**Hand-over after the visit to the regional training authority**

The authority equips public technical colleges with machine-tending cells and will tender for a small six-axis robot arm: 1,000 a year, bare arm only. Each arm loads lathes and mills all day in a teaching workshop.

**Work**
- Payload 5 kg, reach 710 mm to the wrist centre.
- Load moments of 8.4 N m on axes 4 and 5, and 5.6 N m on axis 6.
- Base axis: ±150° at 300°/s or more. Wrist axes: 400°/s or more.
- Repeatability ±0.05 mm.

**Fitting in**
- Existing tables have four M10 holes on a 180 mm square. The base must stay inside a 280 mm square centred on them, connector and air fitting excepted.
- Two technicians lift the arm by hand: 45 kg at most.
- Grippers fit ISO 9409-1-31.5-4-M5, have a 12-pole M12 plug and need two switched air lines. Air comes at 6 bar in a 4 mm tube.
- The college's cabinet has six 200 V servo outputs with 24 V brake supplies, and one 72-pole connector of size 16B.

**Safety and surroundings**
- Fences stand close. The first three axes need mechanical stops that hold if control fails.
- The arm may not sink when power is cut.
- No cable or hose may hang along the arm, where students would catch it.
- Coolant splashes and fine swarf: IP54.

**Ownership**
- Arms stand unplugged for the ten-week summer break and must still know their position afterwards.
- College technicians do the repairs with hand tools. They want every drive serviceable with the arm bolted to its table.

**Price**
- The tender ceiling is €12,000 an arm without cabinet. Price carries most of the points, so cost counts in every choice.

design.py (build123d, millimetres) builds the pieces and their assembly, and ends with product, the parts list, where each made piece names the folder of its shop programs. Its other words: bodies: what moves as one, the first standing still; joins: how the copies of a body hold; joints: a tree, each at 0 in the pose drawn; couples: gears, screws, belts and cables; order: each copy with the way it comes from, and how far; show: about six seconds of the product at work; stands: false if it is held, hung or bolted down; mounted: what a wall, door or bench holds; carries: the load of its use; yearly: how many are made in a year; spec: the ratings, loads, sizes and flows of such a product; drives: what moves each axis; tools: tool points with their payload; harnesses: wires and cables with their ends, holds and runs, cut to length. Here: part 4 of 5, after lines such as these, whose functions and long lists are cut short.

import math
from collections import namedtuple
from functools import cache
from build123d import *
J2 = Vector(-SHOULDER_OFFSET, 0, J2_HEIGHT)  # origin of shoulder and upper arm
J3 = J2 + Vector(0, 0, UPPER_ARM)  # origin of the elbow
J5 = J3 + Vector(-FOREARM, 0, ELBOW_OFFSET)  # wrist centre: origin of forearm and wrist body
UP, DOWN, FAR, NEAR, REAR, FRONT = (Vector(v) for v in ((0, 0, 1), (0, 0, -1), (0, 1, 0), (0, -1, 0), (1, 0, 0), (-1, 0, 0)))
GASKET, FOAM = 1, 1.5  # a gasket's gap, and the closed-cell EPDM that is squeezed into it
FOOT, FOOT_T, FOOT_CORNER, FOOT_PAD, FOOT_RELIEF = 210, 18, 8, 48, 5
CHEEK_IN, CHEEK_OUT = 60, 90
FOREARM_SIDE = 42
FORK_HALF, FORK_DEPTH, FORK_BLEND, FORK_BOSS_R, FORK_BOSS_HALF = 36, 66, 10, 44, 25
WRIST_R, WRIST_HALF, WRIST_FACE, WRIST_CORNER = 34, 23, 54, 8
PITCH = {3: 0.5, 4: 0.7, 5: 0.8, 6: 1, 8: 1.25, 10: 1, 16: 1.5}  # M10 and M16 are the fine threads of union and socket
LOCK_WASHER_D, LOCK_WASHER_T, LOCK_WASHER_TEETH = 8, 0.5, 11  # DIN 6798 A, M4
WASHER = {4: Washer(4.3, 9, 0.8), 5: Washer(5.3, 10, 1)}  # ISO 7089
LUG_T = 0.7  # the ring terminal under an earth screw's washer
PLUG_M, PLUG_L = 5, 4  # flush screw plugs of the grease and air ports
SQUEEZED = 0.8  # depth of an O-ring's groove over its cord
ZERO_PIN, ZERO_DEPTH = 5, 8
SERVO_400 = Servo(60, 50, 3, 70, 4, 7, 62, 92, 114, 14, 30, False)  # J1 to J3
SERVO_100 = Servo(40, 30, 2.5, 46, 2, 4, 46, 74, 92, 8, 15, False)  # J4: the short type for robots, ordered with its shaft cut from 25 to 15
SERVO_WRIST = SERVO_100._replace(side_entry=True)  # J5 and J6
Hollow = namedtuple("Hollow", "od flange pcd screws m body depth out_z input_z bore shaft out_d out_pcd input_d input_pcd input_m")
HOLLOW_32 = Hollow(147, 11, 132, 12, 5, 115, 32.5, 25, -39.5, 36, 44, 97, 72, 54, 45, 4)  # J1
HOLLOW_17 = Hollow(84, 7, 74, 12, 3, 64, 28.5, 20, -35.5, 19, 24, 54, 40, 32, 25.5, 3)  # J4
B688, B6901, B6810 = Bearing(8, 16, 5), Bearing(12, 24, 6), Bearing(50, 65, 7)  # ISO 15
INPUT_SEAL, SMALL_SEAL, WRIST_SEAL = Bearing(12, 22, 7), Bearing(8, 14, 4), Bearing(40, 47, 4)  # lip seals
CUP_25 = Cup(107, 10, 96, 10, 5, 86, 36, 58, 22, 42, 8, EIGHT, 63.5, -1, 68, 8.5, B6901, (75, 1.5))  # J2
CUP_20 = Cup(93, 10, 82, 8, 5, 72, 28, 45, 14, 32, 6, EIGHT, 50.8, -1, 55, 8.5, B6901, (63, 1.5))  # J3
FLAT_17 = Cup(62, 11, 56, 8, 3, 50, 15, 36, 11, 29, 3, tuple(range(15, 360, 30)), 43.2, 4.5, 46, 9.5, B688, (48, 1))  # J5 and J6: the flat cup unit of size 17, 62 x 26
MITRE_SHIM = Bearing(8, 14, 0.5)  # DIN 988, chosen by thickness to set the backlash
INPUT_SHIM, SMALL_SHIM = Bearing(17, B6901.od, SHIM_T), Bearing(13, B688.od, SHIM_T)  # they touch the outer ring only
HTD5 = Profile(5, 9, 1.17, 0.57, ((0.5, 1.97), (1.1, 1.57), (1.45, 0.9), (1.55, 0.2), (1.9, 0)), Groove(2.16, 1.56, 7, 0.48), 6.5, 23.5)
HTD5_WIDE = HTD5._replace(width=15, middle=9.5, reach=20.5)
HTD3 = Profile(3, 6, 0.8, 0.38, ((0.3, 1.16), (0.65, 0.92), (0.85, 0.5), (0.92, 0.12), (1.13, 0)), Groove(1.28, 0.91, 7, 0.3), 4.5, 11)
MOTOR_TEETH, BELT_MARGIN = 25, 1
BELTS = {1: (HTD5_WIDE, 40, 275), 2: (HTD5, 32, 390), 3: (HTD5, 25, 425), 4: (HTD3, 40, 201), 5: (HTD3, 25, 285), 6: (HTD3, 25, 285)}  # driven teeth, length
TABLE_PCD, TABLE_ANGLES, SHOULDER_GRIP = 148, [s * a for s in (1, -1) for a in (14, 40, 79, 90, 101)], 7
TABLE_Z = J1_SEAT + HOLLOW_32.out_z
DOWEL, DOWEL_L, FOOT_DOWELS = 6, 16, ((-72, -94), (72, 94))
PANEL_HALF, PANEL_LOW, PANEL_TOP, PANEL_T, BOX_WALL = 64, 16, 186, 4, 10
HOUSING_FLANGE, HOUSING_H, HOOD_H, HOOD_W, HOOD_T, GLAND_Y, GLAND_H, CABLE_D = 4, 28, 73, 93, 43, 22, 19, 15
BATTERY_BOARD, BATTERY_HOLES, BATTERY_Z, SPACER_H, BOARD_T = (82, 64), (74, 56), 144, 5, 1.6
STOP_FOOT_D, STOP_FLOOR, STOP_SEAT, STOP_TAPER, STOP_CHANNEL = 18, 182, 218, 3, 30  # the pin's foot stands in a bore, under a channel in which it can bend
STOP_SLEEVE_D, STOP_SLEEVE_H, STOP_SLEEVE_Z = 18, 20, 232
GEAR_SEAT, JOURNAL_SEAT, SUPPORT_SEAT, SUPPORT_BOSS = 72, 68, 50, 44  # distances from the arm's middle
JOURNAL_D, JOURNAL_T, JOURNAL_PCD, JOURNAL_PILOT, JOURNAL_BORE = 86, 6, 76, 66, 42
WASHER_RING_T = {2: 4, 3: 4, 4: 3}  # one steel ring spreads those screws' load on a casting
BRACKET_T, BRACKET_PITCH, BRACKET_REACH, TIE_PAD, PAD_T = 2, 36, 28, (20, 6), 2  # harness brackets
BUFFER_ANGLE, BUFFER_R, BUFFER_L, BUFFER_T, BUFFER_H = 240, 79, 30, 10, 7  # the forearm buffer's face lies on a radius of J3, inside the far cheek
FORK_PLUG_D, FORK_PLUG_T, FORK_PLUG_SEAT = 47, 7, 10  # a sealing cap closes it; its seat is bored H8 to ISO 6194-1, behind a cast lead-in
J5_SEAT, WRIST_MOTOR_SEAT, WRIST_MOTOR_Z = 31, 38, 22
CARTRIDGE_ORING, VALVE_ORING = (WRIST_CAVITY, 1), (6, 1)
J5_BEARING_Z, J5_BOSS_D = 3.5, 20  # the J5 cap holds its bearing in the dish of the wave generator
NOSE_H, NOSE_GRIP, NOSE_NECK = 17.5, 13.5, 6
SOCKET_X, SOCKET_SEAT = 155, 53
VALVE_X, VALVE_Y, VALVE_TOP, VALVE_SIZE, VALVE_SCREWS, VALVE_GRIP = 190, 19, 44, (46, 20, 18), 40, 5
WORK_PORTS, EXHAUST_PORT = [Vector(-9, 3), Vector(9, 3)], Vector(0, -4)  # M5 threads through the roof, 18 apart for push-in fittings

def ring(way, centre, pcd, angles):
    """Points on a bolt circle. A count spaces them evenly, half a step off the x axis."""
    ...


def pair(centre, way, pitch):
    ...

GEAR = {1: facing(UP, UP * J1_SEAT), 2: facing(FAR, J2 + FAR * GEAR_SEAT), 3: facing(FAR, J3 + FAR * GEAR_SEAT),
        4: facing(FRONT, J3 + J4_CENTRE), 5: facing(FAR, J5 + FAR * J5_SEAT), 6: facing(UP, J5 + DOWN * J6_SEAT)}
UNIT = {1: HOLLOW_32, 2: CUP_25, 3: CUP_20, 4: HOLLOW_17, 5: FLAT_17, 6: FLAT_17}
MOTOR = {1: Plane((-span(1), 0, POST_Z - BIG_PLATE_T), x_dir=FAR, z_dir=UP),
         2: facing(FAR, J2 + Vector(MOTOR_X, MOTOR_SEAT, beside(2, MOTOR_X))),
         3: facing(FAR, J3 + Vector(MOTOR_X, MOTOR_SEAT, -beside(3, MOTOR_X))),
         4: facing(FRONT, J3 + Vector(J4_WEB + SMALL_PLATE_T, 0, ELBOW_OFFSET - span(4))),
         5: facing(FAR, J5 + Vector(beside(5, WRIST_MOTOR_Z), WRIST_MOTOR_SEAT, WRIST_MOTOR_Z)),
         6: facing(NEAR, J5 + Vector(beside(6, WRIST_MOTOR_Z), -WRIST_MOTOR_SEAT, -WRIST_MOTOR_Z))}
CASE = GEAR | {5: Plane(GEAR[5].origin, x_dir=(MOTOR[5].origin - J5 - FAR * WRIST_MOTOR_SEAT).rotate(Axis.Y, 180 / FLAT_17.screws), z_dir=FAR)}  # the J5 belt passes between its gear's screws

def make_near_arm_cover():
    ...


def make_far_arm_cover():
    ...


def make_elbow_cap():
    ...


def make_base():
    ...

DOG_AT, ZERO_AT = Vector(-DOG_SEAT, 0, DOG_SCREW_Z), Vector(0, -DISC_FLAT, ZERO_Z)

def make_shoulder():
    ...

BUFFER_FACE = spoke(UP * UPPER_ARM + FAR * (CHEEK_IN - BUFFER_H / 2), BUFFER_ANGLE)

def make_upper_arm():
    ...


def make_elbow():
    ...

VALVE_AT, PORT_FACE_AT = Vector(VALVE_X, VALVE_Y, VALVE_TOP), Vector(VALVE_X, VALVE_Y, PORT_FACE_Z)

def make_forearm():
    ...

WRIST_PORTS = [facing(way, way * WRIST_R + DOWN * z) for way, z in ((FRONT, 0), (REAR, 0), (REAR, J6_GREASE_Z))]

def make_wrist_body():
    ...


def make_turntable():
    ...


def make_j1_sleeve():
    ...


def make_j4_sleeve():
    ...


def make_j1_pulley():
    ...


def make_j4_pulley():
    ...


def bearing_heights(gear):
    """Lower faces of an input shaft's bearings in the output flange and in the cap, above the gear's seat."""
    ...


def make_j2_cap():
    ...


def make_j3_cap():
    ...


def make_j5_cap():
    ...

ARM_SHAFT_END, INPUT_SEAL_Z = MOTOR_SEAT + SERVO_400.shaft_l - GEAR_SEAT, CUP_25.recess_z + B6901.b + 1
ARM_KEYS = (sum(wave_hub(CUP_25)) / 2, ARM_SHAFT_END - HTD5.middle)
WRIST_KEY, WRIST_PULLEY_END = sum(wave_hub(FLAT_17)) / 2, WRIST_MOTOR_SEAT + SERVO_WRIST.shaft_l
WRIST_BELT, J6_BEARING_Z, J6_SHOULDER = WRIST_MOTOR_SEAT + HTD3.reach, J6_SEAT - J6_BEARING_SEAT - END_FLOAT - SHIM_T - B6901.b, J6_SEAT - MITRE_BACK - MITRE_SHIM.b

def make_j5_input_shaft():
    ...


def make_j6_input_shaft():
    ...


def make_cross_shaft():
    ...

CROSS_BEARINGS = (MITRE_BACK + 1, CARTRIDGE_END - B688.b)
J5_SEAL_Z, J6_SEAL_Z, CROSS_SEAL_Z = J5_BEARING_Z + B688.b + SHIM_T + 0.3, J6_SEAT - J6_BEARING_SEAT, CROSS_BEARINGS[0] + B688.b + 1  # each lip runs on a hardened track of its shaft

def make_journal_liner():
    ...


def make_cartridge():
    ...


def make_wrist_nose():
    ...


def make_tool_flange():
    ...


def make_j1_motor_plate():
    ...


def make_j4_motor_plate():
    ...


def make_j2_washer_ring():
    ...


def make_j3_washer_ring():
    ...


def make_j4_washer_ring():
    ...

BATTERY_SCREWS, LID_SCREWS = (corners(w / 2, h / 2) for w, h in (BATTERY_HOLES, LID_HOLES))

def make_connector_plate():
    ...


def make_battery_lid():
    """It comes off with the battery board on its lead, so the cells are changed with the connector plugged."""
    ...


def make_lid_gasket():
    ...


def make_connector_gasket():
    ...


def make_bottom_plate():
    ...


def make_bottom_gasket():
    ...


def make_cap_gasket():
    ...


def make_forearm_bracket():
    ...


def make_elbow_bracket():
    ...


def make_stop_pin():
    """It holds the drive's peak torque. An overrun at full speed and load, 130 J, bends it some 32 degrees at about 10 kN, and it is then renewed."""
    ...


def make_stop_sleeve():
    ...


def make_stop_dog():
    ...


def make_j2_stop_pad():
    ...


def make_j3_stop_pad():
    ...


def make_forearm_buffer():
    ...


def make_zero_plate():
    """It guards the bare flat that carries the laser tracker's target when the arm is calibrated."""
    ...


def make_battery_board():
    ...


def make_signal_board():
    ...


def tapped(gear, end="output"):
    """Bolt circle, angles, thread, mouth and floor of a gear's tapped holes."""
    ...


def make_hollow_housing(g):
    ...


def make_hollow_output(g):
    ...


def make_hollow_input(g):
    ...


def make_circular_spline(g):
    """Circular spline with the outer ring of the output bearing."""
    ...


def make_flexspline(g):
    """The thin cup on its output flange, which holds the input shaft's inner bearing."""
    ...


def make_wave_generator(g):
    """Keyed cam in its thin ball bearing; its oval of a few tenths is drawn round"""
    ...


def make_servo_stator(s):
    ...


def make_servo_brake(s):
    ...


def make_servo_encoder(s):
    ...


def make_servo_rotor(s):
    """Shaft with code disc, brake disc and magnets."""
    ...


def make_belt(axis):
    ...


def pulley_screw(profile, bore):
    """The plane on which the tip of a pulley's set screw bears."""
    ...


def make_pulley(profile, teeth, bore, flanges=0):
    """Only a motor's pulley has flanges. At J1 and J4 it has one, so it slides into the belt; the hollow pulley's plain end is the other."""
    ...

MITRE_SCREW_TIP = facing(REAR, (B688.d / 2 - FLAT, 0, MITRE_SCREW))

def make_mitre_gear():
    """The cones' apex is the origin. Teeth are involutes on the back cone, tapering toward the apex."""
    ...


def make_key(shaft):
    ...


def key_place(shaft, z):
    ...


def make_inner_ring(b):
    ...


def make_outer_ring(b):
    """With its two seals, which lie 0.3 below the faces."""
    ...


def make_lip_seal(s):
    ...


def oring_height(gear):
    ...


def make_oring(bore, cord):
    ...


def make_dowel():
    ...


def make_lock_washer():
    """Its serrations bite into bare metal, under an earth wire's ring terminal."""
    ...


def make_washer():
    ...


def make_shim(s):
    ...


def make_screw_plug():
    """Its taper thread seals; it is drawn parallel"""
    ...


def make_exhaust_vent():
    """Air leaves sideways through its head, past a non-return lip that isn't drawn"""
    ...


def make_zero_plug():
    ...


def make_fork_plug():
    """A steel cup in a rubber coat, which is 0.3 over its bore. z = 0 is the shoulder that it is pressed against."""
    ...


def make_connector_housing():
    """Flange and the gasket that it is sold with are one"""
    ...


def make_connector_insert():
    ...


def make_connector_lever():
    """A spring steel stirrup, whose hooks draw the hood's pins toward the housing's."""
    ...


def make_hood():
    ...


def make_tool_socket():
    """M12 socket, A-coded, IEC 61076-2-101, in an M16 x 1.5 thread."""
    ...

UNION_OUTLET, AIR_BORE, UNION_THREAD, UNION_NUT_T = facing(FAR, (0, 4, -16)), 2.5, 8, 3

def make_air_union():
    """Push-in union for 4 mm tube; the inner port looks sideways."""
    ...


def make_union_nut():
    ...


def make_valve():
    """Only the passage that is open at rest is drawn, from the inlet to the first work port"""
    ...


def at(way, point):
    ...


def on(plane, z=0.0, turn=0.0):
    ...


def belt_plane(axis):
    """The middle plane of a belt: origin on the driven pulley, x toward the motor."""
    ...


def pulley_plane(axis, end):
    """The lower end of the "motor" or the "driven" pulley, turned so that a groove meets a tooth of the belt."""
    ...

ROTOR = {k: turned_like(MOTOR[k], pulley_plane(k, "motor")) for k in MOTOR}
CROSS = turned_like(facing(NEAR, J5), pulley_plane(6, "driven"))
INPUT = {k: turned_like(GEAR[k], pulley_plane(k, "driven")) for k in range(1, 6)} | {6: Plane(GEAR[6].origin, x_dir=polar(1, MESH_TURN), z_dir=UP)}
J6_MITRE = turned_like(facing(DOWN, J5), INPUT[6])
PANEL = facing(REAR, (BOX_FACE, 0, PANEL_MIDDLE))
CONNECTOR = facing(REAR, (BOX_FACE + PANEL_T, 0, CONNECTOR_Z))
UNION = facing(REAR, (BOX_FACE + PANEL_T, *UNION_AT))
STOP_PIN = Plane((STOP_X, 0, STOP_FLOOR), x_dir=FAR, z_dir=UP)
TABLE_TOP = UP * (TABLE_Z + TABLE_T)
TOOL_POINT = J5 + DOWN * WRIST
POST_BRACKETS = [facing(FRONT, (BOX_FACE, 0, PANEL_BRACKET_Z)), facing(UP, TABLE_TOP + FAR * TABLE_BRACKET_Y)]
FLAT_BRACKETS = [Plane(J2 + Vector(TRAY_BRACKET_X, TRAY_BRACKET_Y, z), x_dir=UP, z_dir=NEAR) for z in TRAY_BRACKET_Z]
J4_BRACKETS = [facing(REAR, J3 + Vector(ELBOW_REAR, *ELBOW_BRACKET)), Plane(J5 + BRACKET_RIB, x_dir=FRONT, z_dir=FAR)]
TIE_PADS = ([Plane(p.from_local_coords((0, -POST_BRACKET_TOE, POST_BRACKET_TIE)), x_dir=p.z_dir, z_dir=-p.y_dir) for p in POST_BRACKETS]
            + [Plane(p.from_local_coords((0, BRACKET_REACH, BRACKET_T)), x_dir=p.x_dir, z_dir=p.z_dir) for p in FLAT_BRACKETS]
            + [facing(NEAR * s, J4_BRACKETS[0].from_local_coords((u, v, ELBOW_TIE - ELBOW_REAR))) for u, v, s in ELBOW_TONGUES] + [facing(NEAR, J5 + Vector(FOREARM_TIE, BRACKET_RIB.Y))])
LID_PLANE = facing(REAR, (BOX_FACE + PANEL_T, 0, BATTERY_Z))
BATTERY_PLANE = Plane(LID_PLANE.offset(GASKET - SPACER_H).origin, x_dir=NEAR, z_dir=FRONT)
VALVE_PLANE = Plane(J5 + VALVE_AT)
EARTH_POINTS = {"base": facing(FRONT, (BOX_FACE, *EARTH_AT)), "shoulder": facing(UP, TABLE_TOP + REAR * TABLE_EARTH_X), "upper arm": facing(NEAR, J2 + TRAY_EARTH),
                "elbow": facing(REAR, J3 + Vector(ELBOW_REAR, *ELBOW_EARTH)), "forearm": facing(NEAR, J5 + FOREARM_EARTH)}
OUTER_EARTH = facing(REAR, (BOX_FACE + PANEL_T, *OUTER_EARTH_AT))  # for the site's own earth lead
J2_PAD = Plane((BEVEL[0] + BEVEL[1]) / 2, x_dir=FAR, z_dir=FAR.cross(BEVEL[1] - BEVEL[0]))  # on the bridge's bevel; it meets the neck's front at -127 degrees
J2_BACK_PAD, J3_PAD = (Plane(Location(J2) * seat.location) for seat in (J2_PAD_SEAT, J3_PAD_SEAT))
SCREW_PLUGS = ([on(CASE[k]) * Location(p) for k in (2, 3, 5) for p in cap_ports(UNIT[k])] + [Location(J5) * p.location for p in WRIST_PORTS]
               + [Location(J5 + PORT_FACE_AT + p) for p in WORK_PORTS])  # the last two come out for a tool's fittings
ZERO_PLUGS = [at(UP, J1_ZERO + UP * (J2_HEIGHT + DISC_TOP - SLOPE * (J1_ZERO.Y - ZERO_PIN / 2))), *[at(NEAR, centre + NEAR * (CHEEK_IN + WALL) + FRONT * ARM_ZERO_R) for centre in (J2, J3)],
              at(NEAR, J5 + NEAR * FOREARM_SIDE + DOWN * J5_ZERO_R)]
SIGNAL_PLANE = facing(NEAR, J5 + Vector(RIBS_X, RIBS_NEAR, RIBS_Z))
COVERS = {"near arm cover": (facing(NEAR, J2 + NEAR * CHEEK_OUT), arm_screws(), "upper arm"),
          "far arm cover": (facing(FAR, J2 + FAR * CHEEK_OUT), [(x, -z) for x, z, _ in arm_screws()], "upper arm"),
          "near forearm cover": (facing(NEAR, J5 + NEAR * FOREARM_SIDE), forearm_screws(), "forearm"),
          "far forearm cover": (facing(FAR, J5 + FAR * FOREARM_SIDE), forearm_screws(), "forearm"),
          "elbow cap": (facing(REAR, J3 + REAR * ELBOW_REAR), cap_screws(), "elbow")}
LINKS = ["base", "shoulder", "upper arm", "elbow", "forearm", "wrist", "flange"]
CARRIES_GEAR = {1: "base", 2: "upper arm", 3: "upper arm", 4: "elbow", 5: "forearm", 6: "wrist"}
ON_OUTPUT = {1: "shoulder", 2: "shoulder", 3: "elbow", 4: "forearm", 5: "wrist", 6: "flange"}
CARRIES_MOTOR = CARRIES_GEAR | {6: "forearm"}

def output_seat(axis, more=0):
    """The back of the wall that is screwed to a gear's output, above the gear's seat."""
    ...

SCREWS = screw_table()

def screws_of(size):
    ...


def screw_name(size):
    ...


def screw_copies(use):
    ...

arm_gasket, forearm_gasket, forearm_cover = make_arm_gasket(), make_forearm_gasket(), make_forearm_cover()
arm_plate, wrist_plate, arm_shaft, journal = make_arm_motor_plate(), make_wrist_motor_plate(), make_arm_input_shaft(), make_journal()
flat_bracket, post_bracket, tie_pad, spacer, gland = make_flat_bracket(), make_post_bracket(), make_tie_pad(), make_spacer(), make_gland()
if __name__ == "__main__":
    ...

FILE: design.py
    arm_bearings = [on(GEAR[k], z) for k in (2, 3) for z in bearing_heights(UNIT[k])] + [on(GEAR[6], J6_BEARING_Z)]
    wrist_bearings = [*[on(GEAR[5], z) for z in bearing_heights(FLAT_17)], on(GEAR[6], bearing_heights(FLAT_17)[0]), *[on(CROSS, z) for z in CROSS_BEARINGS]]
    support_bearings = [at(NEAR, p) for p in (J2 + NEAR * SUPPORT_SEAT, J3 + NEAR * SUPPORT_SEAT, J5 + NEAR * J5_SEAT)]
    input_seals = [on(GEAR[2], INPUT_SEAL_Z), on(GEAR[3], INPUT_SEAL_Z), on(GEAR[6], J6_SEAL_Z)]
    small_seals = [on(GEAR[5], J5_SEAL_Z), at(NEAR, J5 + NEAR * CROSS_SEAL_Z)]
    liner, lock_washer, washer, j2_stop_pad = make_journal_liner(), make_lock_washer(), make_washer(), make_j2_stop_pad()
    assembly = Compound(children=[
        Location() * make_base(),  # Base-1
        Location(UP * TABLE_Z) * make_turntable(),  # Turntable-1
        Location(J2) * make_shoulder(),  # Shoulder-1
        Location(J2) * make_upper_arm(),  # Upper arm-1
        Location(J3) * make_elbow(),  # Elbow-1
        Location(J5) * make_forearm(),  # Forearm-1
        Location(J5) * make_wrist_body(),  # Wrist body-1
        on(GEAR[6]) * make_wrist_nose(),  # Wrist nose-1
        Location(TOOL_POINT) * make_tool_flange(),  # Tool flange-1
        on(COVERS["near arm cover"][0], GASKET) * make_near_arm_cover(),  # Near arm cover-1
        on(COVERS["far arm cover"][0], GASKET) * make_far_arm_cover(),  # Far arm cover-1
        *[at(way, J5 + way * (FOREARM_SIDE + GASKET)) * forearm_cover for way in (NEAR, FAR)],  # Forearm cover
        on(COVERS["elbow cap"][0], GASKET) * make_elbow_cap(),  # Elbow cap-1
        *[at(NEAR, J2 + FAR * y) * arm_gasket for y in (-CHEEK_OUT, CHEEK_OUT + FOAM)],  # Arm gasket
        *[at(way, J5 + way * FOREARM_SIDE) * forearm_gasket for way in (NEAR, FAR)],  # Forearm gasket
        on(COVERS["elbow cap"][0]) * make_cap_gasket(),  # Cap gasket-1
        at(DOWN, UP * (FOOT_RELIEF + GASKET)) * make_bottom_gasket(),  # Bottom gasket-1
        at(DOWN, UP * FOOT_RELIEF) * make_bottom_plate(),  # Bottom plate-1
        on(PANEL, -GASKET) * make_connector_gasket(),  # Connector gasket-1
        on(PANEL) * make_connector_plate(),  # Connector plate-1

        on(CONNECTOR) * make_connector_housing(),  # Connector housing-1
        on(CONNECTOR) * make_connector_insert(),  # Connector insert-1
        on(CONNECTOR) * make_connector_lever(),  # Connector lever-1
        on(CONNECTOR) * make_hood(),  # Connector hood-1
        *[at(REAR, p) * gland for p in pair(CONNECTOR.offset(HOUSING_H + HOOD_H).origin, FAR, 2 * GLAND_Y)],  # Cable gland
        on(UNION) * make_air_union(),  # Air union-1
        on(UNION, -PANEL_T - UNION_NUT_T) * make_union_nut(),  # Union nut-1
        *[on(plane) * lock_washer for plane in (*EARTH_POINTS.values(), OUTER_EARTH)],  # Earth lock washer
        *[on(plane, LOCK_WASHER_T + LUG_T) * washer for plane in (*EARTH_POINTS.values(), OUTER_EARTH.offset(-LUG_T))],  # Earth washer
        on(LID_PLANE) * make_battery_lid(),  # Battery lid-1
        on(LID_PLANE, GASKET - FOAM) * make_lid_gasket(),  # Lid gasket-1
        on(BATTERY_PLANE) * make_battery_board(),  # Battery board-1
        *[on(BATTERY_PLANE, -SPACER_H) * Pos(*p) * spacer for p in BATTERY_SCREWS],  # Spacer
        on(SIGNAL_PLANE) * make_signal_board(),  # Signal board-1
        Location(J5 + Vector(SOCKET_X, 0, SOCKET_SEAT)) * make_tool_socket(),  # Tool socket-1
        on(VALVE_PLANE) * make_valve(),  # Valve-1
        *[on(VALVE_PLANE, -SQUEEZED / 2) * Pos(p) * make_oring(*VALVE_ORING) for p in (*WORK_PORTS, EXHAUST_PORT)],  # Valve O ring
        Location(J5 + PORT_FACE_AT + EXHAUST_PORT) * make_exhaust_vent(),  # Exhaust vent-1
        *[place * make_screw_plug() for place in SCREW_PLUGS],  # Screw plug
        *[place * make_zero_plug() for place in ZERO_PLUGS],  # Zero plug
        at(FRONT, J5 + REAR * (FORK_DEPTH + FORK_PLUG_SEAT)) * make_fork_plug(),  # Fork plug-1
        *[on(plane) * post_bracket for plane in POST_BRACKETS],  # Post bracket
        *[on(plane) * flat_bracket for plane in FLAT_BRACKETS],  # Flat bracket
        on(J4_BRACKETS[0]) * make_elbow_bracket(),  # Elbow bracket-1
        on(J4_BRACKETS[1]) * make_forearm_bracket(),  # Forearm bracket-1
        *[on(plane) * tie_pad for plane in TIE_PADS],  # Tie pad
        on(STOP_PIN) * make_stop_pin(),  # Stop pin-1
        on(STOP_PIN, STOP_SLEEVE_Z - STOP_FLOOR) * make_stop_sleeve(),  # Stop sleeve-1
        *[on(plane) * j2_stop_pad for plane in (J2_PAD, J2_BACK_PAD)],  # J2 stop pad
        on(J3_PAD) * make_j3_stop_pad(),  # J3 stop pad-1
        at(FRONT, DOG_AT) * make_stop_dog(),  # Stop dog-1
        at(NEAR, ZERO_AT) * make_zero_plate(),  # Zero plate-1
        Location(J2) * on(BUFFER_FACE) * Pos(BUFFER_R, 0) * make_forearm_buffer(),  # Forearm buffer-1
        on(GEAR[2], output_seat(2, WASHER_RING_T[2])) * make_j2_washer_ring(),  # J2 washer ring-1
        on(GEAR[3], output_seat(3, WASHER_RING_T[3])) * make_j3_washer_ring(),  # J3 washer ring-1
        on(GEAR[4], output_seat(4)) * make_j4_washer_ring(),  # J4 washer ring-1
        Location(TABLE_TOP + Vector(TABLE_PCD / 2, 0, -DOWEL_L / 2)) * make_dowel(),  # Dowel-1
        on(GEAR[1]) * make_hollow_housing(HOLLOW_32),  # J1 gear housing-1
        on(GEAR[1]) * make_hollow_output(HOLLOW_32),  # J1 gear output-1
        on(INPUT[1]) * make_hollow_input(HOLLOW_32),  # J1 gear input-1
        on(INPUT[1], HOLLOW_32.input_z) * make_j1_pulley(),  # J1 pulley-1
        on(GEAR[1], HOLLOW_32.out_z) * make_j1_sleeve(),  # J1 sleeve-1
        on(GEAR[4]) * make_hollow_housing(HOLLOW_17),  # J4 gear housing-1
        on(GEAR[4]) * make_hollow_output(HOLLOW_17),  # J4 gear output-1
        on(INPUT[4]) * make_hollow_input(HOLLOW_17),  # J4 gear input-1
        on(INPUT[4], HOLLOW_17.input_z) * make_j4_pulley(),  # J4 pulley-1
        on(GEAR[4], HOLLOW_17.out_z) * make_j4_sleeve(),  # J4 sleeve-1
        on(GEAR[2]) * make_circular_spline(UNIT[2]),  # J2 circular spline-1
        on(GEAR[2]) * make_flexspline(UNIT[2]),  # J2 flexspline-1
        on(INPUT[2]) * make_wave_generator(UNIT[2]),  # J2 wave generator-1
        on(GEAR[2], oring_height(UNIT[2])) * make_oring(*UNIT[2].oring),  # J2 O ring-1
        on(GEAR[2]) * make_j2_cap(),  # J2 cap-1
        on(GEAR[3]) * make_circular_spline(UNIT[3]),  # J3 circular spline-1
        on(GEAR[3]) * make_flexspline(UNIT[3]),  # J3 flexspline-1
        on(INPUT[3]) * make_wave_generator(UNIT[3]),  # J3 wave generator-1
        on(GEAR[3], oring_height(UNIT[3])) * make_oring(*UNIT[3].oring),  # J3 O ring-1
        on(GEAR[3]) * make_j3_cap(),  # J3 cap-1
        on(CASE[5]) * make_circular_spline(UNIT[5]),  # J5 circular spline-1
        on(GEAR[5]) * make_flexspline(UNIT[5]),  # J5 flexspline-1
        on(INPUT[5]) * make_wave_generator(UNIT[5]),  # J5 wave generator-1
        on(GEAR[5], oring_height(UNIT[5])) * make_oring(*UNIT[5].oring),  # J5 O ring-1
        on(CASE[5]) * make_j5_cap(),  # J5 cap-1
        on(GEAR[6]) * make_circular_spline(UNIT[6]),  # J6 circular spline-1
        on(GEAR[6]) * make_flexspline(UNIT[6]),  # J6 flexspline-1
        on(INPUT[6]) * make_wave_generator(UNIT[6]),  # J6 wave generator-1
        on(GEAR[6], oring_height(UNIT[6])) * make_oring(*UNIT[6].oring),  # J6 O ring-1
        *[on(INPUT[k]) * arm_shaft for k in (2, 3)],  # Arm input shaft
        on(INPUT[5]) * make_j5_input_shaft(),  # J5 input shaft-1
        on(INPUT[6]) * make_j6_input_shaft(),  # J6 input shaft-1
        on(CROSS) * make_cross_shaft(),  # Cross shaft-1
        at(NEAR, J5) * make_cartridge(),  # Cartridge-1
        at(NEAR, J5 + NEAR * (WRIST_HALF - SQUEEZED / 2)) * make_oring(*CARTRIDGE_ORING),  # Cartridge O ring-1
        on(GEAR[6], J6_SHOULDER) * make_shim(MITRE_SHIM),  # Mitre shim-1
        *[on(GEAR[k], z + B6901.b) * make_shim(INPUT_SHIM) for k, z in ((2, CUP_25.recess_z), (3, CUP_20.recess_z), (6, J6_BEARING_Z))],  # Input shim
        on(GEAR[5], J5_BEARING_Z + B688.b) * make_shim(SMALL_SHIM),  # Small shim-1
        *[on(plane) * make_mitre_gear() for plane in (CROSS, J6_MITRE)],  # Mitre gear
        *[at(NEAR, centre + NEAR * JOURNAL_SEAT) * journal for centre in (J2, J3)],  # Journal
        *[at(NEAR, centre + NEAR * (JOURNAL_SEAT + JOURNAL_T)) * liner for centre in (J2, J3)],  # Journal liner
        *[on(INPUT[k]) * key_place(B6901.d, z) * make_key(B6901.d) for k in (2, 3) for z in ARM_KEYS],  # Key 4x4
        *[on(INPUT[k]) * key_place(B688.d, WRIST_KEY) * make_key(B688.d) for k in (5, 6)],  # Key 2x2
        *[place * make_inner_ring(B6901) for place in arm_bearings],  # 6901 inner ring
        *[place * make_outer_ring(B6901) for place in arm_bearings],  # 6901 outer ring
        *[place * make_inner_ring(B688) for place in wrist_bearings],  # 688 inner ring
        *[place * make_outer_ring(B688) for place in wrist_bearings],  # 688 outer ring
        *[place * make_inner_ring(B6810) for place in support_bearings],  # 6810 inner ring
        *[place * make_outer_ring(B6810) for place in support_bearings],  # 6810 outer ring
        *[place * make_lip_seal(INPUT_SEAL) for place in input_seals],  # Input seal
        *[place * make_lip_seal(SMALL_SEAL) for place in small_seals],  # Small seal
        on(GEAR[6], WRIST_SEAL.b - NOSE_H) * Rot(180, 0, 0) * make_lip_seal(WRIST_SEAL),  # Wrist seal-1
        *[on(MOTOR[k]) * make_servo_stator(SERVO_400) for k in (1, 2, 3)],  # Arm motor stator
        on(MOTOR[4]) * make_servo_stator(SERVO_100),  # J4 motor stator-1
        *[on(MOTOR[k]) * make_servo_stator(SERVO_WRIST) for k in (5, 6)],  # Wrist motor stator
        *[on(MOTOR[k]) * make_servo_brake(SERVO_400) for k in (1, 2, 3)],  # Arm motor brake
        on(MOTOR[4]) * make_servo_brake(SERVO_100),  # J4 motor brake-1
        *[on(MOTOR[k]) * make_servo_brake(SERVO_WRIST) for k in (5, 6)],  # Wrist motor brake
        *[on(MOTOR[k]) * make_servo_encoder(SERVO_400) for k in (1, 2, 3)],  # Arm motor encoder
        on(MOTOR[4]) * make_servo_encoder(SERVO_100),  # J4 motor encoder-1
        *[on(MOTOR[k]) * make_servo_encoder(SERVO_WRIST) for k in (5, 6)],  # Wrist motor encoder
        *[on(ROTOR[k]) * make_servo_rotor(SERVO_400) for k in (1, 2, 3)],  # Arm motor rotor
        on(ROTOR[4]) * make_servo_rotor(SERVO_100),  # J4 motor rotor-1
        *[on(ROTOR[k]) * make_servo_rotor(SERVO_WRIST) for k in (5, 6)],  # Wrist motor rotor
        on(MOTOR[1]) * make_j1_motor_plate(),  # J1 motor plate-1
        *[on(MOTOR[k]) * arm_plate for k in (2, 3)],  # Arm motor plate
        on(MOTOR[4]) * make_j4_motor_plate(),  # J4 motor plate-1
        *[on(MOTOR[k]) * wrist_plate for k in (5, 6)],  # Wrist motor plate
        on(pulley_plane(1, "motor")) * make_pulley(HTD5_WIDE, MOTOR_TEETH, SERVO_400.shaft, flanges=1),  # J1 motor pulley-1
        *[on(pulley_plane(k, "motor")) * make_pulley(HTD5, MOTOR_TEETH, SERVO_400.shaft, flanges=2) for k in (2, 3)],  # Motor pulley
        on(pulley_plane(2, "driven")) * make_pulley(*BELTS[2][:2], B6901.d),  # J2 pulley-1
        on(pulley_plane(3, "driven")) * make_pulley(*BELTS[3][:2], B6901.d),  # J3 pulley-1
        on(pulley_plane(4, "motor")) * make_pulley(HTD3, MOTOR_TEETH, SERVO_100.shaft, flanges=1),  # J4 motor pulley-1
        *[on(pulley_plane(k, "motor")) * make_pulley(HTD3, MOTOR_TEETH, SERVO_100.shaft, flanges=2) for k in (5, 6)],  # Small pulley
        *[on(pulley_plane(k, "driven")) * make_pulley(*BELTS[k][:2], B688.d) for k in (5, 6)],  # Wrist pulley
        on(belt_plane(1)) * make_belt(1),  # J1 belt-1
        on(belt_plane(2)) * make_belt(2),  # J2 belt-1
        on(belt_plane(3)) * make_belt(3),  # J3 belt-1
        on(belt_plane(4)) * make_belt(4),  # J4 belt-1
        *[on(belt_plane(k)) * make_belt(5) for k in (5, 6)],  # Wrist belt
        *screws_of("ISO4762 M3x6"),  # Cap screw M3x6
        *screws_of("ISO4762 M3x8"),  # Cap screw M3x8
        *screws_of("ISO4762 M3x10"),  # Cap screw M3x10
        *screws_of("ISO4762 M3x12"),  # Cap screw M3x12
        *screws_of("ISO4762 M3x16"),  # Cap screw M3x16
        *screws_of("ISO4762 M3x20"),  # Cap screw M3x20
        *screws_of("ISO4762 M3x25"),  # Cap screw M3x25
        *screws_of("ISO4762 M3x30"),  # Cap screw M3x30
        *screws_of("ISO4762 M4x6"),  # Cap screw M4x6
        *screws_of("ISO4762 M4x8"),  # Cap screw M4x8
        *screws_of("ISO4762 M4x12"),  # Cap screw M4x12
        *screws_of("ISO4762 M4x35"),  # Cap screw M4x35
        *screws_of("ISO4762 M5x16"),  # Cap screw M5x16
        *screws_of("ISO4762 M5x20"),  # Cap screw M5x20
        *screws_of("ISO4762 M5x25"),  # Cap screw M5x25
        *screws_of("ISO4762 M6x20"),  # Cap screw M6x20
        *screws_of("ISO4762 M8x25"),  # Cap screw M8x25
        *screws_of("SEMS M4x12"),  # Sems screw M4x12
        *screws_of("SEMS M5x16"),  # Sems screw M5x16
        *screws_of("ISO7380 M3x8"),  # Button screw M3x8
        *screws_of("ISO7380 M4x8"),  # Button screw M4x8
        *screws_of("ISO7380 M4x12"),  # Button screw M4x12
        *screws_of("ISO10642 M6x16"),  # Countersunk screw M6x16
        *screws_of("ISO4026 M3x4"),  # Set screw M3x4
        *screws_of("ISO4026 M4x8"),  # Set screw M4x8
        *screws_of("ISO4026 M5x16"),  # Set screw M5x16
    ])


# ================================================================ pieces
CAST, BAR, ABS, RUBBER, STEEL, SHEET, SHAFT_STEEL = "aluminium A356", "aluminium 6061-T6", "ABS V0", "rubber NBR", "mild steel S235", "steel DC01", "steel C45"
WHITE, BROWN = "#eeeeec", "#7a4030 rubber"
MADE = {
    (CAST, WHITE + " paint"): ["Base", "Shoulder", "Upper arm", "Elbow", "Forearm"],
    (BAR, WHITE + " paint"): ["Wrist body", "Battery lid"],
    (ABS, WHITE + " plastic"): ["Near arm cover", "Far arm cover", "Forearm cover", "Elbow cap"],
    ("foam", "grey rubber"): ["Arm gasket", "Forearm gasket", "Cap gasket", "Bottom gasket", "Connector gasket", "Lid gasket"],
    (RUBBER, "grey rubber"): ["Stop sleeve", "J2 stop pad", "J3 stop pad", "Tie pad"],  # the stops are of 90 Shore A
    (RUBBER, BROWN): ["Forearm buffer"],
    (BAR, "aluminium"): ["J1 pulley", "J4 pulley", "J5 cap", "Cartridge", "Wrist nose"],
    (SHAFT_STEEL, "bright steel"): ["Arm input shaft", "J5 input shaft", "J6 input shaft", "Cross shaft"],
    (SHAFT_STEEL, "blackened steel"): ["Turntable", "Journal", "J2 cap", "J3 cap"],
    (SHAFT_STEEL, "nickel"): ["Tool flange"],
    (STEEL, "zinc steel"): ["J1 motor plate", "Arm motor plate", "J4 motor plate", "Wrist motor plate", "Post bracket", "J2 washer ring", "J3 washer ring", "J4 washer ring"],
    ("structural steel S355", "zinc steel"): ["Stop pin"],
    (SHAFT_STEEL, "zinc steel"): ["Stop dog"],
    (SHEET, "zinc steel"): ["Bottom plate", "Flat bracket", "Zero plate", "Elbow bracket", "Forearm bracket"],
    (STEEL, WHITE + " paint"): ["Connector plate"],
    ("acetal (POM)", "white plastic"): ["J1 sleeve", "J4 sleeve", "Journal liner"],
    ("FR4", "green"): ["Battery board", "Signal board"],
}
pieces = {name: {"folder": name.lower().replace(" ", "_"), "material": material, "finish": finish} for (material, finish), names in MADE.items() for name in names}


def buy(name, bought, material, finish, grams, **more):
    pieces[name] = {"bought": bought, "material": material, "finish": finish, "grams": grams, **more}


def thread(m, start, end, male=False):
    return {"male": male, "d": m, "pitch": PITCH[m], "from": list(start), "to": list(end)}


def threads_of(gear, end="output"):
    pcd, angles, m, mouth, floor = tapped(gear, end)
    return [thread(m, p + UP * mouth, p + UP * floor) for p in ring(UP, Vector(), pcd, angles)]


def gear_parts(k):
    """Fixed part, output and input of an axis' gear."""
    return [f"J{k} {part}" for part in (("gear housing", "gear output", "gear input") if isinstance(UNIT[k], Hollow) else ("circular spline", "flexspline", "wave generator"))]


RATIO = {1: 50, 2: 100, 3: 80, 4: 50, 5: 80, 6: 50}
for k, kind, rating, grams in ((1, "hollow unit 32", "76 N m, bore 36", (3100, 960, 300)), (2, "high-torque cup unit 25", "87 N m rated, 140 average, 204 peak", (900, 410, 190)),
                               (3, "high-torque cup unit 20", "44 N m", (680, 160, 140)), (4, "hollow unit 17", "16 N m, bore 19", (700, 210, 90)),
                               (5, "flat cup unit 17", "15 N m rated, 29 peak, 64 tilting", (190, 100, 65)), (6, "flat cup unit 17", "11 N m rated, 23 peak, 64 tilting", (190, 100, 65))):
    sold, (fixed, output, drive) = f"strain wave reducer with crossed roller bearing, {kind}, {RATIO[k]} to 1, {rating}", gear_parts(k)
    buy(fixed, sold, "alloy steel", "grey steel", grams[0])
    buy(output, sold, "alloy steel", "bright steel", grams[1], threads=threads_of(UNIT[k]))
    buy(drive, sold, "bearing steel", "bright steel", grams[2], **({"threads": threads_of(UNIT[k], "input")} if k in (1, 4) else {}))
for name, rating, grams in (("Arm", "400 W, 1.27 N m, 2.1 A, 60", (800, 330, 70, 300)), *[(name, "100 W, 0.32 N m, 1.1 A, short type, shaft cut to 15, 40", (320, 160, 40, 100)) for name in ("J4", "Wrist")]):
    for part, finish, g in zip(("stator", "brake", "encoder", "rotor"), ("black paint", "dark grey paint", "#a02020 plastic", "bright steel"), grams):
        buy(f"{name} motor {part}", f"AC servo motor 200 V {rating} frame, 6500 rpm, with 24 V brake and absolute encoder", "PBT" if part == "encoder" else "steel", finish, g)
for name, profile, teeth, bore, flanges, grams in (("Motor pulley", HTD5, MOTOR_TEETH, SERVO_400.shaft, "two flanges", 34), ("Small pulley", HTD3, MOTOR_TEETH, SERVO_100.shaft, "two flanges", 8),
                                                   ("J1 motor pulley", HTD5_WIDE, MOTOR_TEETH, SERVO_400.shaft, "one flange", 47), ("J4 motor pulley", HTD3, MOTOR_TEETH, SERVO_100.shaft, "one flange", 7.5),
                                                   ("J2 pulley", *BELTS[2][:2], B6901.d, "no flanges", 57), ("J3 pulley", *BELTS[3][:2], B6901.d, "no flanges", 32), ("Wrist pulley", *BELTS[5][:2], B688.d, "no flanges", 7)):
    tip = pulley_screw(profile, bore)
    buy(name, f"timing pulley HTD {profile.pitch}M, {teeth} teeth, {profile.width} mm belt, bore {bore}, {flanges}", "aluminium 6061", "aluminium", grams,
        threads=[thread(4, tip.origin, tip.offset(10).origin) if profile.pitch == 5 else thread(3, tip.origin, tip.offset(4.5).origin)])
for name, k, grams in (("J1 belt", 1, 16), ("J2 belt", 2, 14), ("J3 belt", 3, 15), ("J4 belt", 4, 3), ("Wrist belt", 5, 4)):
    profile, _, length = BELTS[k]
    buy(name, f"timing belt round-tooth {profile.pitch} mm, {profile.width} wide, endless, {length} long, {length // profile.pitch} teeth", "rubber", "black rubber", grams, flexible=True)
for number, size, ring_grams in ((688, B688, (1.4, 2.6)), (6901, B6901, (3.8, 7.2))):  # their m5 seats take up about half of the C3 clearance
    for part, grams in zip(("inner", "outer"), ring_grams):
        buy(f"{number} {part} ring", f"deep groove ball bearing {number}-2RS C3, {size.d} x {size.od} x {size.b}", "bearing steel", "ground steel", grams)
for part, grams in (("inner", 21), ("outer", 31)):
    buy(f"6810 {part} ring", "thin section ball bearing 6810-2RS, 50 x 65 x 7", "bearing steel", "ground steel", grams)
pieces |= {f"{name} O ring": {"bought": "ORING {}x{}".format(*size)} for name, size in (*[(f"J{k}", UNIT[k].oring) for k in (2, 3, 5, 6)], ("Cartridge", CARTRIDGE_ORING), ("Valve", VALVE_ORING))}
pieces |= {screw_name(s.size): {"bought": s.size, "finish": "blackened steel"} for s in SCREWS.values() if s.size.startswith("ISO")}
for m, length, grams in ((4, 12, 2.5), (5, 16, 4.8)):
    buy(f"Sems screw M{m}x{length}", f"socket head cap screw M{m} x {length}, class 12.9, with captive hardened washer", "alloy steel", "blackened steel", grams,
        threads=[thread(m, (0, 0, 0), (0, 0, WASHER[m].t - length), True)])
pieces |= {"Dowel": {"bought": f"ISO2338 {DOWEL}x{DOWEL_L}"}, "Earth washer": {"bought": "ISO7089 M4"}}
buy("Mitre shim", "shim ring DIN 988 8 x 14 x 0.5", "steel", "bright steel", 0.4)
buy("Input shim", "shim ring DIN 988 17 x 24 x 0.5", "steel", "bright steel", 0.9)
buy("Small shim", "bearing shim ring 13 x 16 x 0.5", "steel", "bright steel", 0.25)
buy("Earth lock washer", "serrated lock washer DIN 6798 A 4.3", "spring steel", "zinc steel", 0.15)
buy("Mitre gear", "straight bevel mitre gear, module 1, 20 teeth, bore 8, hardened", "steel C45", "blackened steel", 16, threads=[thread(3, MITRE_SCREW_TIP.origin, MITRE_SCREW_TIP.offset(4.5).origin)])
buy("Key 4x4", "parallel key DIN 6885 A 4 x 4 x 10", "steel C45", "bright steel", 1.2)
buy("Key 2x2", "parallel key DIN 6885 A 2 x 2 x 6", "steel C45", "bright steel", 0.2)
buy("Input seal", "rotary shaft seal 12 x 22 x 7, type A, fkm", "rubber", "black rubber", 4.1)
buy("Small seal", "rotary shaft seal 8 x 14 x 4, type A, fkm", "rubber", "black rubber", 1)
buy("Wrist seal", "rotary shaft seal 40 x 47 x 4, nbr", "rubber", "black rubber", 3.5)
buy("Screw plug", "taper screw plug M5, steel, hexagon socket 2.5", "steel", "zinc steel", 0.5, threads=[thread(PLUG_M, (0, 0, 0), (0, 0, -PLUG_L), True)])
buy("Exhaust vent", "pneumatic exhaust vent M5 with non-return lip", "brass", "nickel", 1.5, threads=[thread(PLUG_M, (0, 0, 0), (0, 0, -PLUG_L), True)])
buy("Zero plug", f"push-in blanking plug for a {ZERO_PIN} mm hole, flat head", "LDPE", "white plastic", 0.12)
buy("Fork plug", f"sealing end cap {FORK_PLUG_D} x {FORK_PLUG_T}, nbr on a steel insert", "rubber", "black rubber", 15)
buy("Spacer", "spacer sleeve 3.2 x 6 x 5, nylon", "PA6", "white plastic", 0.1)
for name, material, finish, grams in (("housing", "aluminium", "aluminium", 130), ("insert", "PC", "grey plastic", 90)):
    buy(f"Connector {name}", "heavy-duty connector size 16B, bulkhead housing with 72-pole insert, 250 V 10 A", material, finish, grams)
buy("Connector lever", "locking clip for a heavy-duty connector size 16B", "spring steel", "zinc steel", 45)
for name, material, finish, grams in (("Connector hood", "aluminium", "aluminium", 320), ("Cable gland", "PA6", "black plastic", 20)):
    buy(name, "heavy-duty connector size 16B, hood with 72-pole insert and two M25 cable glands", material, finish, grams)
buy("Tool socket", "circular connector M12 A, 12 pins, panel, front mount, 30 V, 1.5 A, with leads", "brass", "nickel", 18, threads=[thread(16, (0, 0, 0), (0, 0, -9), True)])
buy("Air union", "push-in bulkhead elbow union M10 x 1, 4 mm tube, 10 bar", "brass", "nickel", 14, threads=[thread(10, (0, 0, 0), (0, 0, -UNION_THREAD), True)])
buy("Union nut", "thin lock nut M10 x 1, 14 across flats", "brass", "nickel", 2.3, threads=[thread(10, (0, 0, 0), (0, 0, UNION_NUT_T))])
buy("Valve", "pneumatic solenoid valve 5/2, flange mounted, 3 mm push-in inlet, common exhaust, 24 V DC 1 W", "aluminium", "black paint", 45, threads=[thread(3, p, p + DOWN * 6.5) for p in pair(Vector(), REAR, VALVE_SCREWS)])


# ================================================================ bodies, joints and drives
def one(*names):
    return [name if "-" in name else name + "-1" for name in names]


def copies(name, *numbers):
    return [f"{name}-{n}" for n in numbers]


def bearing(number, n):
    return [f"{number} inner ring-{n}", f"{number} outer ring-{n}"]


def motor_parts(k):
    name, n = ("Arm", k) if k < 4 else ("J4", 1) if k == 4 else ("Wrist", k - 4)
    return [f"{name} motor {part}-{n}" for part in ("stator", "brake", "encoder", "rotor")]


PLATE = dict(enumerate(one("J1 motor plate", "Arm motor plate-1", "Arm motor plate-2", "J4 motor plate", "Wrist motor plate-1", "Wrist motor plate-2"), 1))
BELT = dict(enumerate(one("J1 belt", "J2 belt", "J3 belt", "J4 belt", "Wrist belt-1", "Wrist belt-2"), 1))
DRIVEN = dict(enumerate(one("J1 pulley", "J2 pulley", "J3 pulley", "J4 pulley", "Wrist pulley-1", "Wrist pulley-2"), 1))
DRIVING = dict(enumerate(one("J1 motor pulley", "Motor pulley-1", "Motor pulley-2", "J4 motor pulley", "Small pulley-1", "Small pulley-2"), 1))

Input = namedtuple("Input", "shaft keys inner outer shim cap seal plugs")
INPUT_SETS = {2: Input("Arm input shaft-1", copies("Key 4x4", 1, 2), bearing(6901, 1), bearing(6901, 2), "Input shim-1", "J2 cap-1", "Input seal-1", copies("Screw plug", 1, 2)),
              3: Input("Arm input shaft-2", copies("Key 4x4", 3, 4), bearing(6901, 3), bearing(6901, 4), "Input shim-2", "J3 cap-1", "Input seal-2", copies("Screw plug", 3, 4)),
              5: Input("J5 input shaft-1", ["Key 2x2-1"], bearing(688, 1), bearing(688, 2), "Small shim-1", "J5 cap-1", "Small seal-1", copies("Screw plug", 5, 6)),
              6: Input("J6 input shaft-1", ["Key 2x2-2"], bearing(688, 3), bearing(6901, 5), "Input shim-3", "Wrist body-1", "Input seal-3", copies("Screw plug", 7, 8, 9))}
bodies = {
    "base": one("Base"),
    "shoulder": one("Shoulder", "Turntable", "J1 sleeve", "Dowel", "Post bracket-2", "Tie pad-2", "Stop dog", "Zero plate", "Zero plug-1", "J2 washer ring", "6810 outer ring-1"),
    "upper arm": one("Upper arm", "Near arm cover", "Far arm cover", "Forearm buffer", "J2 stop pad-1", "J2 stop pad-2", "J3 stop pad", "Tie pad-3", "Tie pad-4", "Zero plug-2", "Zero plug-3")
    + [f"{name}-{n}" for name in ("Arm gasket", "Journal", "Journal liner", "6810 inner ring", "Flat bracket") for n in (1, 2)],
    "elbow": one("Elbow", "Elbow cap", "Cap gasket", "Elbow bracket", "Tie pad-5", "Tie pad-6", "J3 washer ring", "6810 outer ring-2"),
    "forearm": one("Forearm", "Forearm cover-1", "Forearm cover-2", "Forearm gasket-1", "Forearm gasket-2", "J4 sleeve", "J4 washer ring", "Forearm bracket", "Tie pad-7", "Fork plug", "Zero plug-4",
                   "Signal board", "Tool socket", "Valve", *copies("Valve O ring", 1, 2, 3), *copies("Screw plug", 10, 11), "Exhaust vent", "6810 outer ring-3"),
    "wrist": one("Wrist nose", "Wrist seal", "Cartridge", "Cartridge O ring", "Small seal-2", "6810 inner ring-3", "688 outer ring-4", "688 outer ring-5"),
    "flange": one("Tool flange"),
    "cross shaft": one("Cross shaft", "Mitre gear-1", "688 inner ring-4", "688 inner ring-5"),
}
for n, link in enumerate(EARTH_POINTS, 1):
    bodies[link] += [f"Earth lock washer-{n}", f"Earth washer-{n}"]
# Each axis: where, which way, range from the pose as drawn, then rated and peak N m and degrees a second.
# Rated is the motor's rated torque x ratio x 0.7, or less, and within the gear's limit for mean torque; peak is within its limit for repeated peaks.
# J5 is drawn 90 degrees down. J1 to J3 have padded stops just beyond their ranges; J4 to J6 have the controller's limits only.
AXES = {1: (Vector(0, 0, TABLE_Z), UP, (-165, 165), 71, 210, 360), 2: (J2, FAR, (-125, 85), 113, 204, 288), 3: (J3, FAR, (-55, 185), 44, 96, 420),
        4: (GEAR[4].origin, FRONT, (-190, 190), 16, 34, 444), 5: (J5, FAR, (90 - 115, 90 + 115), 15, 26, 450), 6: (TOOL_POINT, UP, (-180, 180), 10, 23, 720)}
joints, couples, drives = [], [], []


def hinge(name, carrier, point, way, moves=None, **more):
    joints.append({"name": name, "type": "hinge", "on": carrier, "moves": moves or name, "at": list(point), "axis": list(way), **more})


for k, (point, way, travel, rated, peak, speed) in AXES.items():
    (fixed, output, drive), (*stator, rotor), belted = one(*gear_parts(k)), motor_parts(k), "cross shaft" if k == 6 else f"J{k} input"
    bodies[CARRIES_GEAR[k]].append(fixed)
    bodies[ON_OUTPUT[k]].append(output)
    bodies[CARRIES_MOTOR[k]] += [*stator, PLATE[k], BELT[k]]  # the running belt is listed with the link that carries it
    bodies |= {f"J{k} input": [drive], f"J{k} rotor": [rotor, DRIVING[k]]}
    bodies[belted].append(DRIVEN[k])
    hinge(f"J{k}", LINKS[k - 1], point, way, LINKS[k], range=list(travel))
    hinge(f"J{k} input", CARRIES_GEAR[k], GEAR[k].origin, way)
    hinge(f"J{k} rotor", CARRIES_MOTOR[k], MOTOR[k].origin, MOTOR[k].z_dir)
    couples.append({"follows": f"J{k} input", "drive": f"J{k}", "ratio": RATIO[k] * (1 if k == 2 else -1), "between": [drive, output], "unit": True})  # at J2 the gear's case turns
    if k == 6:
        hinge("cross shaft", "wrist", J5, NEAR)  # its belt passes J5, so the J6 motor also turns one to one with J5; the couple leaves that out
        couples.append({"follows": "cross shaft", "drive": "J6 input", "ratio": 1, "between": ["Mitre gear-1", "Mitre gear-2"]})
    couples.append({"follows": f"J{k} rotor", "drive": belted, "between": [DRIVING[k], DRIVEN[k]], "belt": BELT[k]})
    drives.append({"joint": f"J{k}", "by": [stator[0], rotor], "rated": rated, "peak": peak, "speed": speed, "brake": True, **({"with": "J5"} if k == 6 else {})})
bodies["J6 input"] += ["Mitre gear-2", "Mitre shim-1"]
joins = [["J1 sleeve-1", "Turntable-1", "press"], ["J4 sleeve-1", "Forearm-1", "press"], ["Dowel-1", "Turntable-1", "press"], ["Wrist seal-1", "Wrist nose-1", "press"],
         ["Stop sleeve-1", "Stop pin-1", "glue"], *[[pad, "Upper arm-1", "glue"] for pad in ("J2 stop pad-1", "J2 stop pad-2", "J3 stop pad-1", "Forearm buffer-1")],
         ["Small seal-2", "Cartridge-1", "press"], ["Fork plug-1", "Forearm-1", "press"], *[[f"Journal liner-{n}", f"Journal-{n}", "press"] for n in (1, 2)],
         *[[f"Zero plug-{n}", link, "press"] for n, link in enumerate(one("Shoulder", "Upper arm", "Upper arm", "Forearm"), 1)],
         ["Connector hood-1", "Connector lever-1", "clamp"], ["Connector housing-1", "Connector lever-1", "clamp"]]  # the lever pivots on the housing and snaps over the hood's pins
BRACKETS = [("Post bracket-1", [1]), ("Post bracket-2", [2]), ("Flat bracket-1", [3]), ("Flat bracket-2", [4]), ("Elbow bracket-1", [5, 6]), ("Forearm bracket-1", [7])]  # each with its tie pads
STUCK_ON = {"Arm gasket-1": "Upper arm", "Arm gasket-2": "Upper arm", "Forearm gasket-1": "Forearm", "Forearm gasket-2": "Forearm", "Cap gasket": "Elbow", "Bottom gasket": "Base",
            "Connector gasket": "Base", "Lid gasket": "Battery lid"} | {f"Tie pad-{n}": bracket for bracket, pads in BRACKETS for n in pads}
joins += [[*one(*stuck), "glue"] for stuck in STUCK_ON.items()]  # self-adhesive on one side
# An input shaft's bearings are pressed on and slide in their H7 seats. A support bearing is pressed in and slides on its journal.
for k, parts in INPUT_SETS.items():
    bodies[f"J{k} input"] += [parts.shaft, *parts.keys, parts.inner[0], parts.outer[0]]
    bodies[CARRIES_GEAR[k]] += [parts.cap, parts.outer[1], parts.shim, f"J{k} O ring-1", parts.seal, *parts.plugs]
    bodies[ON_OUTPUT[k]].append(parts.inner[1])
    joins += [[rings[0], parts.shaft, "press"] for rings in (parts.inner, parts.outer)] + [[parts.seal, parts.cap, "press"]]
joins += [[bearing(6810, n)[1], housing, "press"] for n, housing in enumerate(one("Shoulder", "Elbow", "Forearm"), 1)]
joins += [[bearing(688, n)[0], "Cross shaft-1", "press"] for n in (4, 5)]
for use, screws in SCREWS.items():
    bodies[screws.body] += screw_copies(use)


# ================================================================ order of assembly
def put(names, way=None, travel=80):
    names = [names] if isinstance(names, str) else names
    return {"put": [c if c[0] == "@" else one(c)[0] for c in names], **({"from": list(way), "travel": travel} if way is not None else {})}


def put_along(name, *moves):
    """The moves lead from its place outward."""
    return put(name) | {"path": [list(move) for move in moves]}


def screw(use, travel=40):
    return put(screw_copies(use), SCREWS[use].way, travel)


def group(name, *group_steps):
    return {"group": name, "steps": list(group_steps)}


def belt_on(k):
    return {"put": [BELT[k]], "in_place": "wound"}  # endless: hooked over the motor's pulley, slid onto the other and tensioned in the plate's slots


def bracket_on(n, way, reach=40):
    name, pads = BRACKETS[n - 1]
    return [group(f"bracket {n}", put(name), *[put(f"Tie pad-{k}", TIE_PADS[k - 1].z_dir) for k in pads]), put(f"@bracket {n}", way), screw(f"bracket {n}", reach)]


def earth_point(n, use, reach=40):
    way = SCREWS[use].way
    return [put(f"Earth lock washer-{n}", way, reach), put(f"Earth washer-{n}", way, reach), screw(use, reach)]  # tightened once the ring terminal lies between the washers


def motor_group(k):
    way = MOTOR[k].z_dir
    return group(f"J{k} motor", put(motor_parts(k)), put(PLATE[k], way), screw(f"J{k} motor", 130), put(DRIVING[k], way), screw(f"J{k} motor pulley"))


def gear_groups(k):
    way, radial = GEAR[k].z_dir, INPUT[k].x_dir
    if k not in INPUT_SETS:
        return [group(f"J{k} gear", put(gear_parts(k)), put(DRIVEN[k], -way), screw(f"J{k} pulley"))]
    parts, (fixed, output, wave) = INPUT_SETS[k], gear_parts(k)
    if k == 6:  # it has no cap: its bearing pushes the seal home in the wrist body
        drive = [put(parts.seal, way), put("Mitre shim", way), put("Mitre gear-2", way), screw("J6 mitre")]
    else:
        drive = [put(parts.cap, way), put(parts.seal, way), put(parts.plugs, way), *[put(key, radial) for key in parts.keys[1:]], put(DRIVEN[k], way), screw(f"J{k} pulley")]
    return [group(f"J{k} shaft", put(parts.shaft), put(parts.keys[0], radial), put(wave, -way), put(parts.inner, -way), put(parts.outer, way)),
            group(f"J{k} gear", put([fixed, output]), put(f"@J{k} shaft", way), put(parts.shim, way), put(f"J{k} O ring", way), *drive)]  # packed with strain wave gear grease, NLGI 2


def forked_joint(k):
    """The gear goes in through the far cheek, and its output is screwed on through the near one."""
    return [*gear_groups(k), put(f"@J{k} gear", FAR), screw(f"J{k} gear"), *[put(f"J{k} washer ring", NEAR, 150)] * (k in WASHER_RING_T), screw(f"J{k} output", 150)]


def covered(name, gasket, piece):
    way = COVERS[name][0].z_dir
    return [put(gasket, way), put(piece, way), screw(name, 50)]


def journal_in(k):
    n = k - 1
    return [put(bearing(6810, n), NEAR), group(f"J{k} journal", put(f"Journal-{n}"), put(f"Journal liner-{n}", NEAR)), put(f"@J{k} journal", NEAR), screw(f"J{k} journal")]


order = [
    put("Base"),
    *gear_groups(1), put("@J1 gear", UP, 100), screw("J1 gear"),
    put(BELT[1], DOWN, 200), motor_group(1), put("@J1 motor", DOWN, 200), screw("J1 plate", 170), screw("J1 jack", 140),
    bracket_on(1, FRONT)[0],
    group("connector plate", put("Connector plate"), put(["Connector housing", "Connector insert"], REAR), screw("connector", 60), put("Air union", REAR), put("Union nut", FRONT),
          put("@bracket 1", FRONT), screw("bracket 1", 80), *earth_point(1, "base earth"), *earth_point(6, "outer earth")),
    group("turntable", put("Turntable"), put("J1 sleeve", DOWN), put("Dowel", UP)), put("@turntable", UP, 130), screw("J1 output"),
    *bracket_on(2, UP, 80), *earth_point(2, "shoulder earth"),
    put("Connector gasket", REAR), put("@connector plate", REAR, 100), screw("connector plate"),
    group("shoulder", put("Shoulder"), put("Zero plate", NEAR), screw("zero plate")),
    put("@shoulder", UP, 130), screw("shoulder", 200), put("Stop dog", FRONT), screw("dog"),
    group("upper arm", put("Upper arm"), put("J2 stop pad-1", J2_PAD.z_dir), put("J3 stop pad-1", J3_PAD.z_dir), put("J2 stop pad-2", DOWN), put("Forearm buffer", NEAR, 20)),
    put("@upper arm", UP, 170), *forked_joint(2), *journal_in(2),
    put("Elbow", UP, 150), *forked_joint(3), *journal_in(3),
    *[step for k in (2, 3) for step in (motor_group(k), put(f"@J{k} motor", FAR, 160), screw(f"J{k} plate"), belt_on(k))],
    *bracket_on(3, NEAR), *bracket_on(4, NEAR), *earth_point(3, "upper arm earth"),
    *gear_groups(4), put("@J4 gear", FRONT, 100), screw("J4 gear"),
    put_along(BELT[4], REAR * 20, DOWN * 15, REAR * 100), motor_group(4), put("@J4 motor", REAR, 130), screw("J4 plate", 120), screw("J4 wedge", 120),
    *bracket_on(5, REAR), *earth_point(4, "elbow earth"),
    group("forearm", put("Forearm"), put("J4 sleeve", REAR), put(bearing(6810, 3), NEAR)), put("@forearm", FRONT, 110),
    put_along("J4 washer ring", FRONT * 8, FAR * 80), screw("J4 output", 300), put_along("Fork plug", FRONT * 14, DOWN * 90),
    group("wrist body", put("Wrist body"), *[put(plug, port.z_dir) for plug, port in zip(INPUT_SETS[6].plugs, WRIST_PORTS)]), put("@wrist body", DOWN, 110), *forked_joint(5),
    group("cross shaft", put("Cross shaft"), put("Mitre gear-1", FAR), screw("cross mitre"), put(bearing(688, 4), NEAR)),
    group("cartridge", put("Cartridge"), put("Small seal-2", FAR), put("Cartridge O ring", FAR), put("@cross shaft", FAR), put(bearing(688, 5), NEAR), put(DRIVEN[6], NEAR), screw("J6 pulley")),
    put("@cartridge", NEAR), screw("cartridge"),
    *gear_groups(6), put("@J6 gear", DOWN), put("Tool flange", DOWN), screw("J6 output"),
    group("nose", put("Wrist nose"), put("Wrist seal", DOWN)), put("@nose", DOWN), screw("J6 gear"),
    bracket_on(6, FAR)[0], put_along("@bracket 6", FAR * 3, FRONT * 30, FAR * 60), screw("bracket 6", 60), *earth_point(5, "forearm earth"),
    *[step for k in (5, 6) for step in (motor_group(k), put(f"@J{k} motor", MOTOR[k].z_dir, 120), screw(f"J{k} plate"), belt_on(k))],
    group("valve", put("Valve"), put(copies("Valve O ring", 1, 2, 3), UP)), put_along("@valve", DOWN * 2, FAR * 60), screw("valve"),
    put(copies("Screw plug", 10, 11), UP), put("Exhaust vent", UP),
    put("Signal board", NEAR), screw("signal board"), put("Tool socket", UP),
    put("Zero plug-1", UP), *[put(plug, NEAR) for plug in copies("Zero plug", 2, 3, 4)],  # once the axes are mastered
    group("battery lid", put("Battery lid"), put("Lid gasket", FRONT), put([f"Spacer-{n}" for n in (1, 2, 3, 4)], FRONT), put("Battery board", FRONT), screw("battery board")),
    put("@battery lid", REAR), screw("battery lid"),
    put("Bottom gasket", DOWN), put("Bottom plate", DOWN), screw("bottom plate"),
    *covered("far arm cover", "Arm gasket-2", "Far arm cover"), *covered("near arm cover", "Arm gasket-1", "Near arm cover"),
    *covered("elbow cap", "Cap gasket", "Elbow cap"),
    *covered("far forearm cover", "Forearm gasket-2", "Forearm cover-2"), *covered("near forearm cover", "Forearm gasket-1", "Forearm cover-1"),
    group("stop", put("Stop pin"), put("Stop sleeve", UP)), put("@stop", UP, 50), screw("stop pin"),
    put(["Connector hood", "Cable gland-1", "Cable gland-2"], REAR), put("Connector lever", UP, 40),  # the lever comes on the housing and swings shut
]


# ================================================================ wiring
# Rails, all from the cabinet through the 72-pole connector:
#   motors    six servo drives, 200 V three-phase: 2.1 A (6.3 peak) for J1 to J3, 1.1 A (3.3 peak) for J4 to J6
#   brakes    24 V, 0.3 A each, from that axis' drive; the cabinet's two-channel stop cuts the drives, and the brakes fall in
#   encoders  5 V, 0.1 A each and an RS-485 pair, from that axis' drive; each screen has its own pole; 3.6 V from the battery board in the base
#   earth     one AWG18 conductor runs to the forearm; from crimp splices on it, each casting's earth screw and each motor has its own lead
#   tool      24 V, 0.75 A, fused on the signal board, with six inputs and four outputs of the cabinet's I/O; the last output works the valve
# Every wire that runs beside the phases is insulated for 600 V. The base and arm harnesses meet at plug pairs under the near arm cover.
# Across a joint the wires lie loose and greased, in acetal bores, and they are tied off with that joint in the middle of its range. J1 to J3 have a slack braid.
# Through J4 they run bare and straight between two ties on its axis; for that twist the arm harness has thinner data cables and a thinner hose, from a reducing union on.
TOOL_SIGNALS = [f"DI{n}" for n in range(1, 7)] + [f"DO{n}" for n in range(1, 5)]
SIGNAL_COLOURS = ["white", "green", "pink", "yellow", "black", "grey", "red", "violet", "orange", "white"]
ENCODER_PINS, TOOL_PINS = 30, 60  # poles of the main connector that come before them
FLEX = "PTFE flex 600 V"
BASE_DATA, ARM_DATA = (0.14, 3.3), (0.08, 2)  # a data cable's cores in mm2, and its diameter; the thin one has a served screen in a PTFE jacket


def spot(plane, point):
    return [round(v, 1) for v in plane.from_local_coords(point)]


def socket_end(copy, kind, frame, mouth, **more):
    mouth = Plane(frame.location * mouth.location)
    return {"on": copy, "by": kind, "at": list(mouth.origin), "out": list(mouth.z_dir), "row": list(mouth.x_dir), **more}


def fitted(use):
    """Names the step at which these screws go in."""
    return screw_copies(use)[0]


def tie(n, bundle, **more):
    pad = TIE_PADS[n - 1]
    return {"tie": f"Tie pad-{n}", "at": spot(pad, (0, 0, PAD_T + bundle / 2)), "along": list(pad.x_dir), **more}  # the tie goes round bundle, pad and bracket


def earth_end(link, out, **more):
    plane = EARTH_POINTS[link]
    return {"on": fitted(f"{link} earth"), "by": "ring M4", "at": spot(plane, (0, 0, LOCK_WASHER_T)), "out": list(out), "row": list(plane.z_dir), **more}


def splice(link, point, along):
    return {"by": "splice", "body": link, "at": list(point), "along": list(along)}


def earth_wire(start, end, gauge="AWG18"):
    return ["PE", start, end, f"{gauge} {FLEX} green-yellow"]
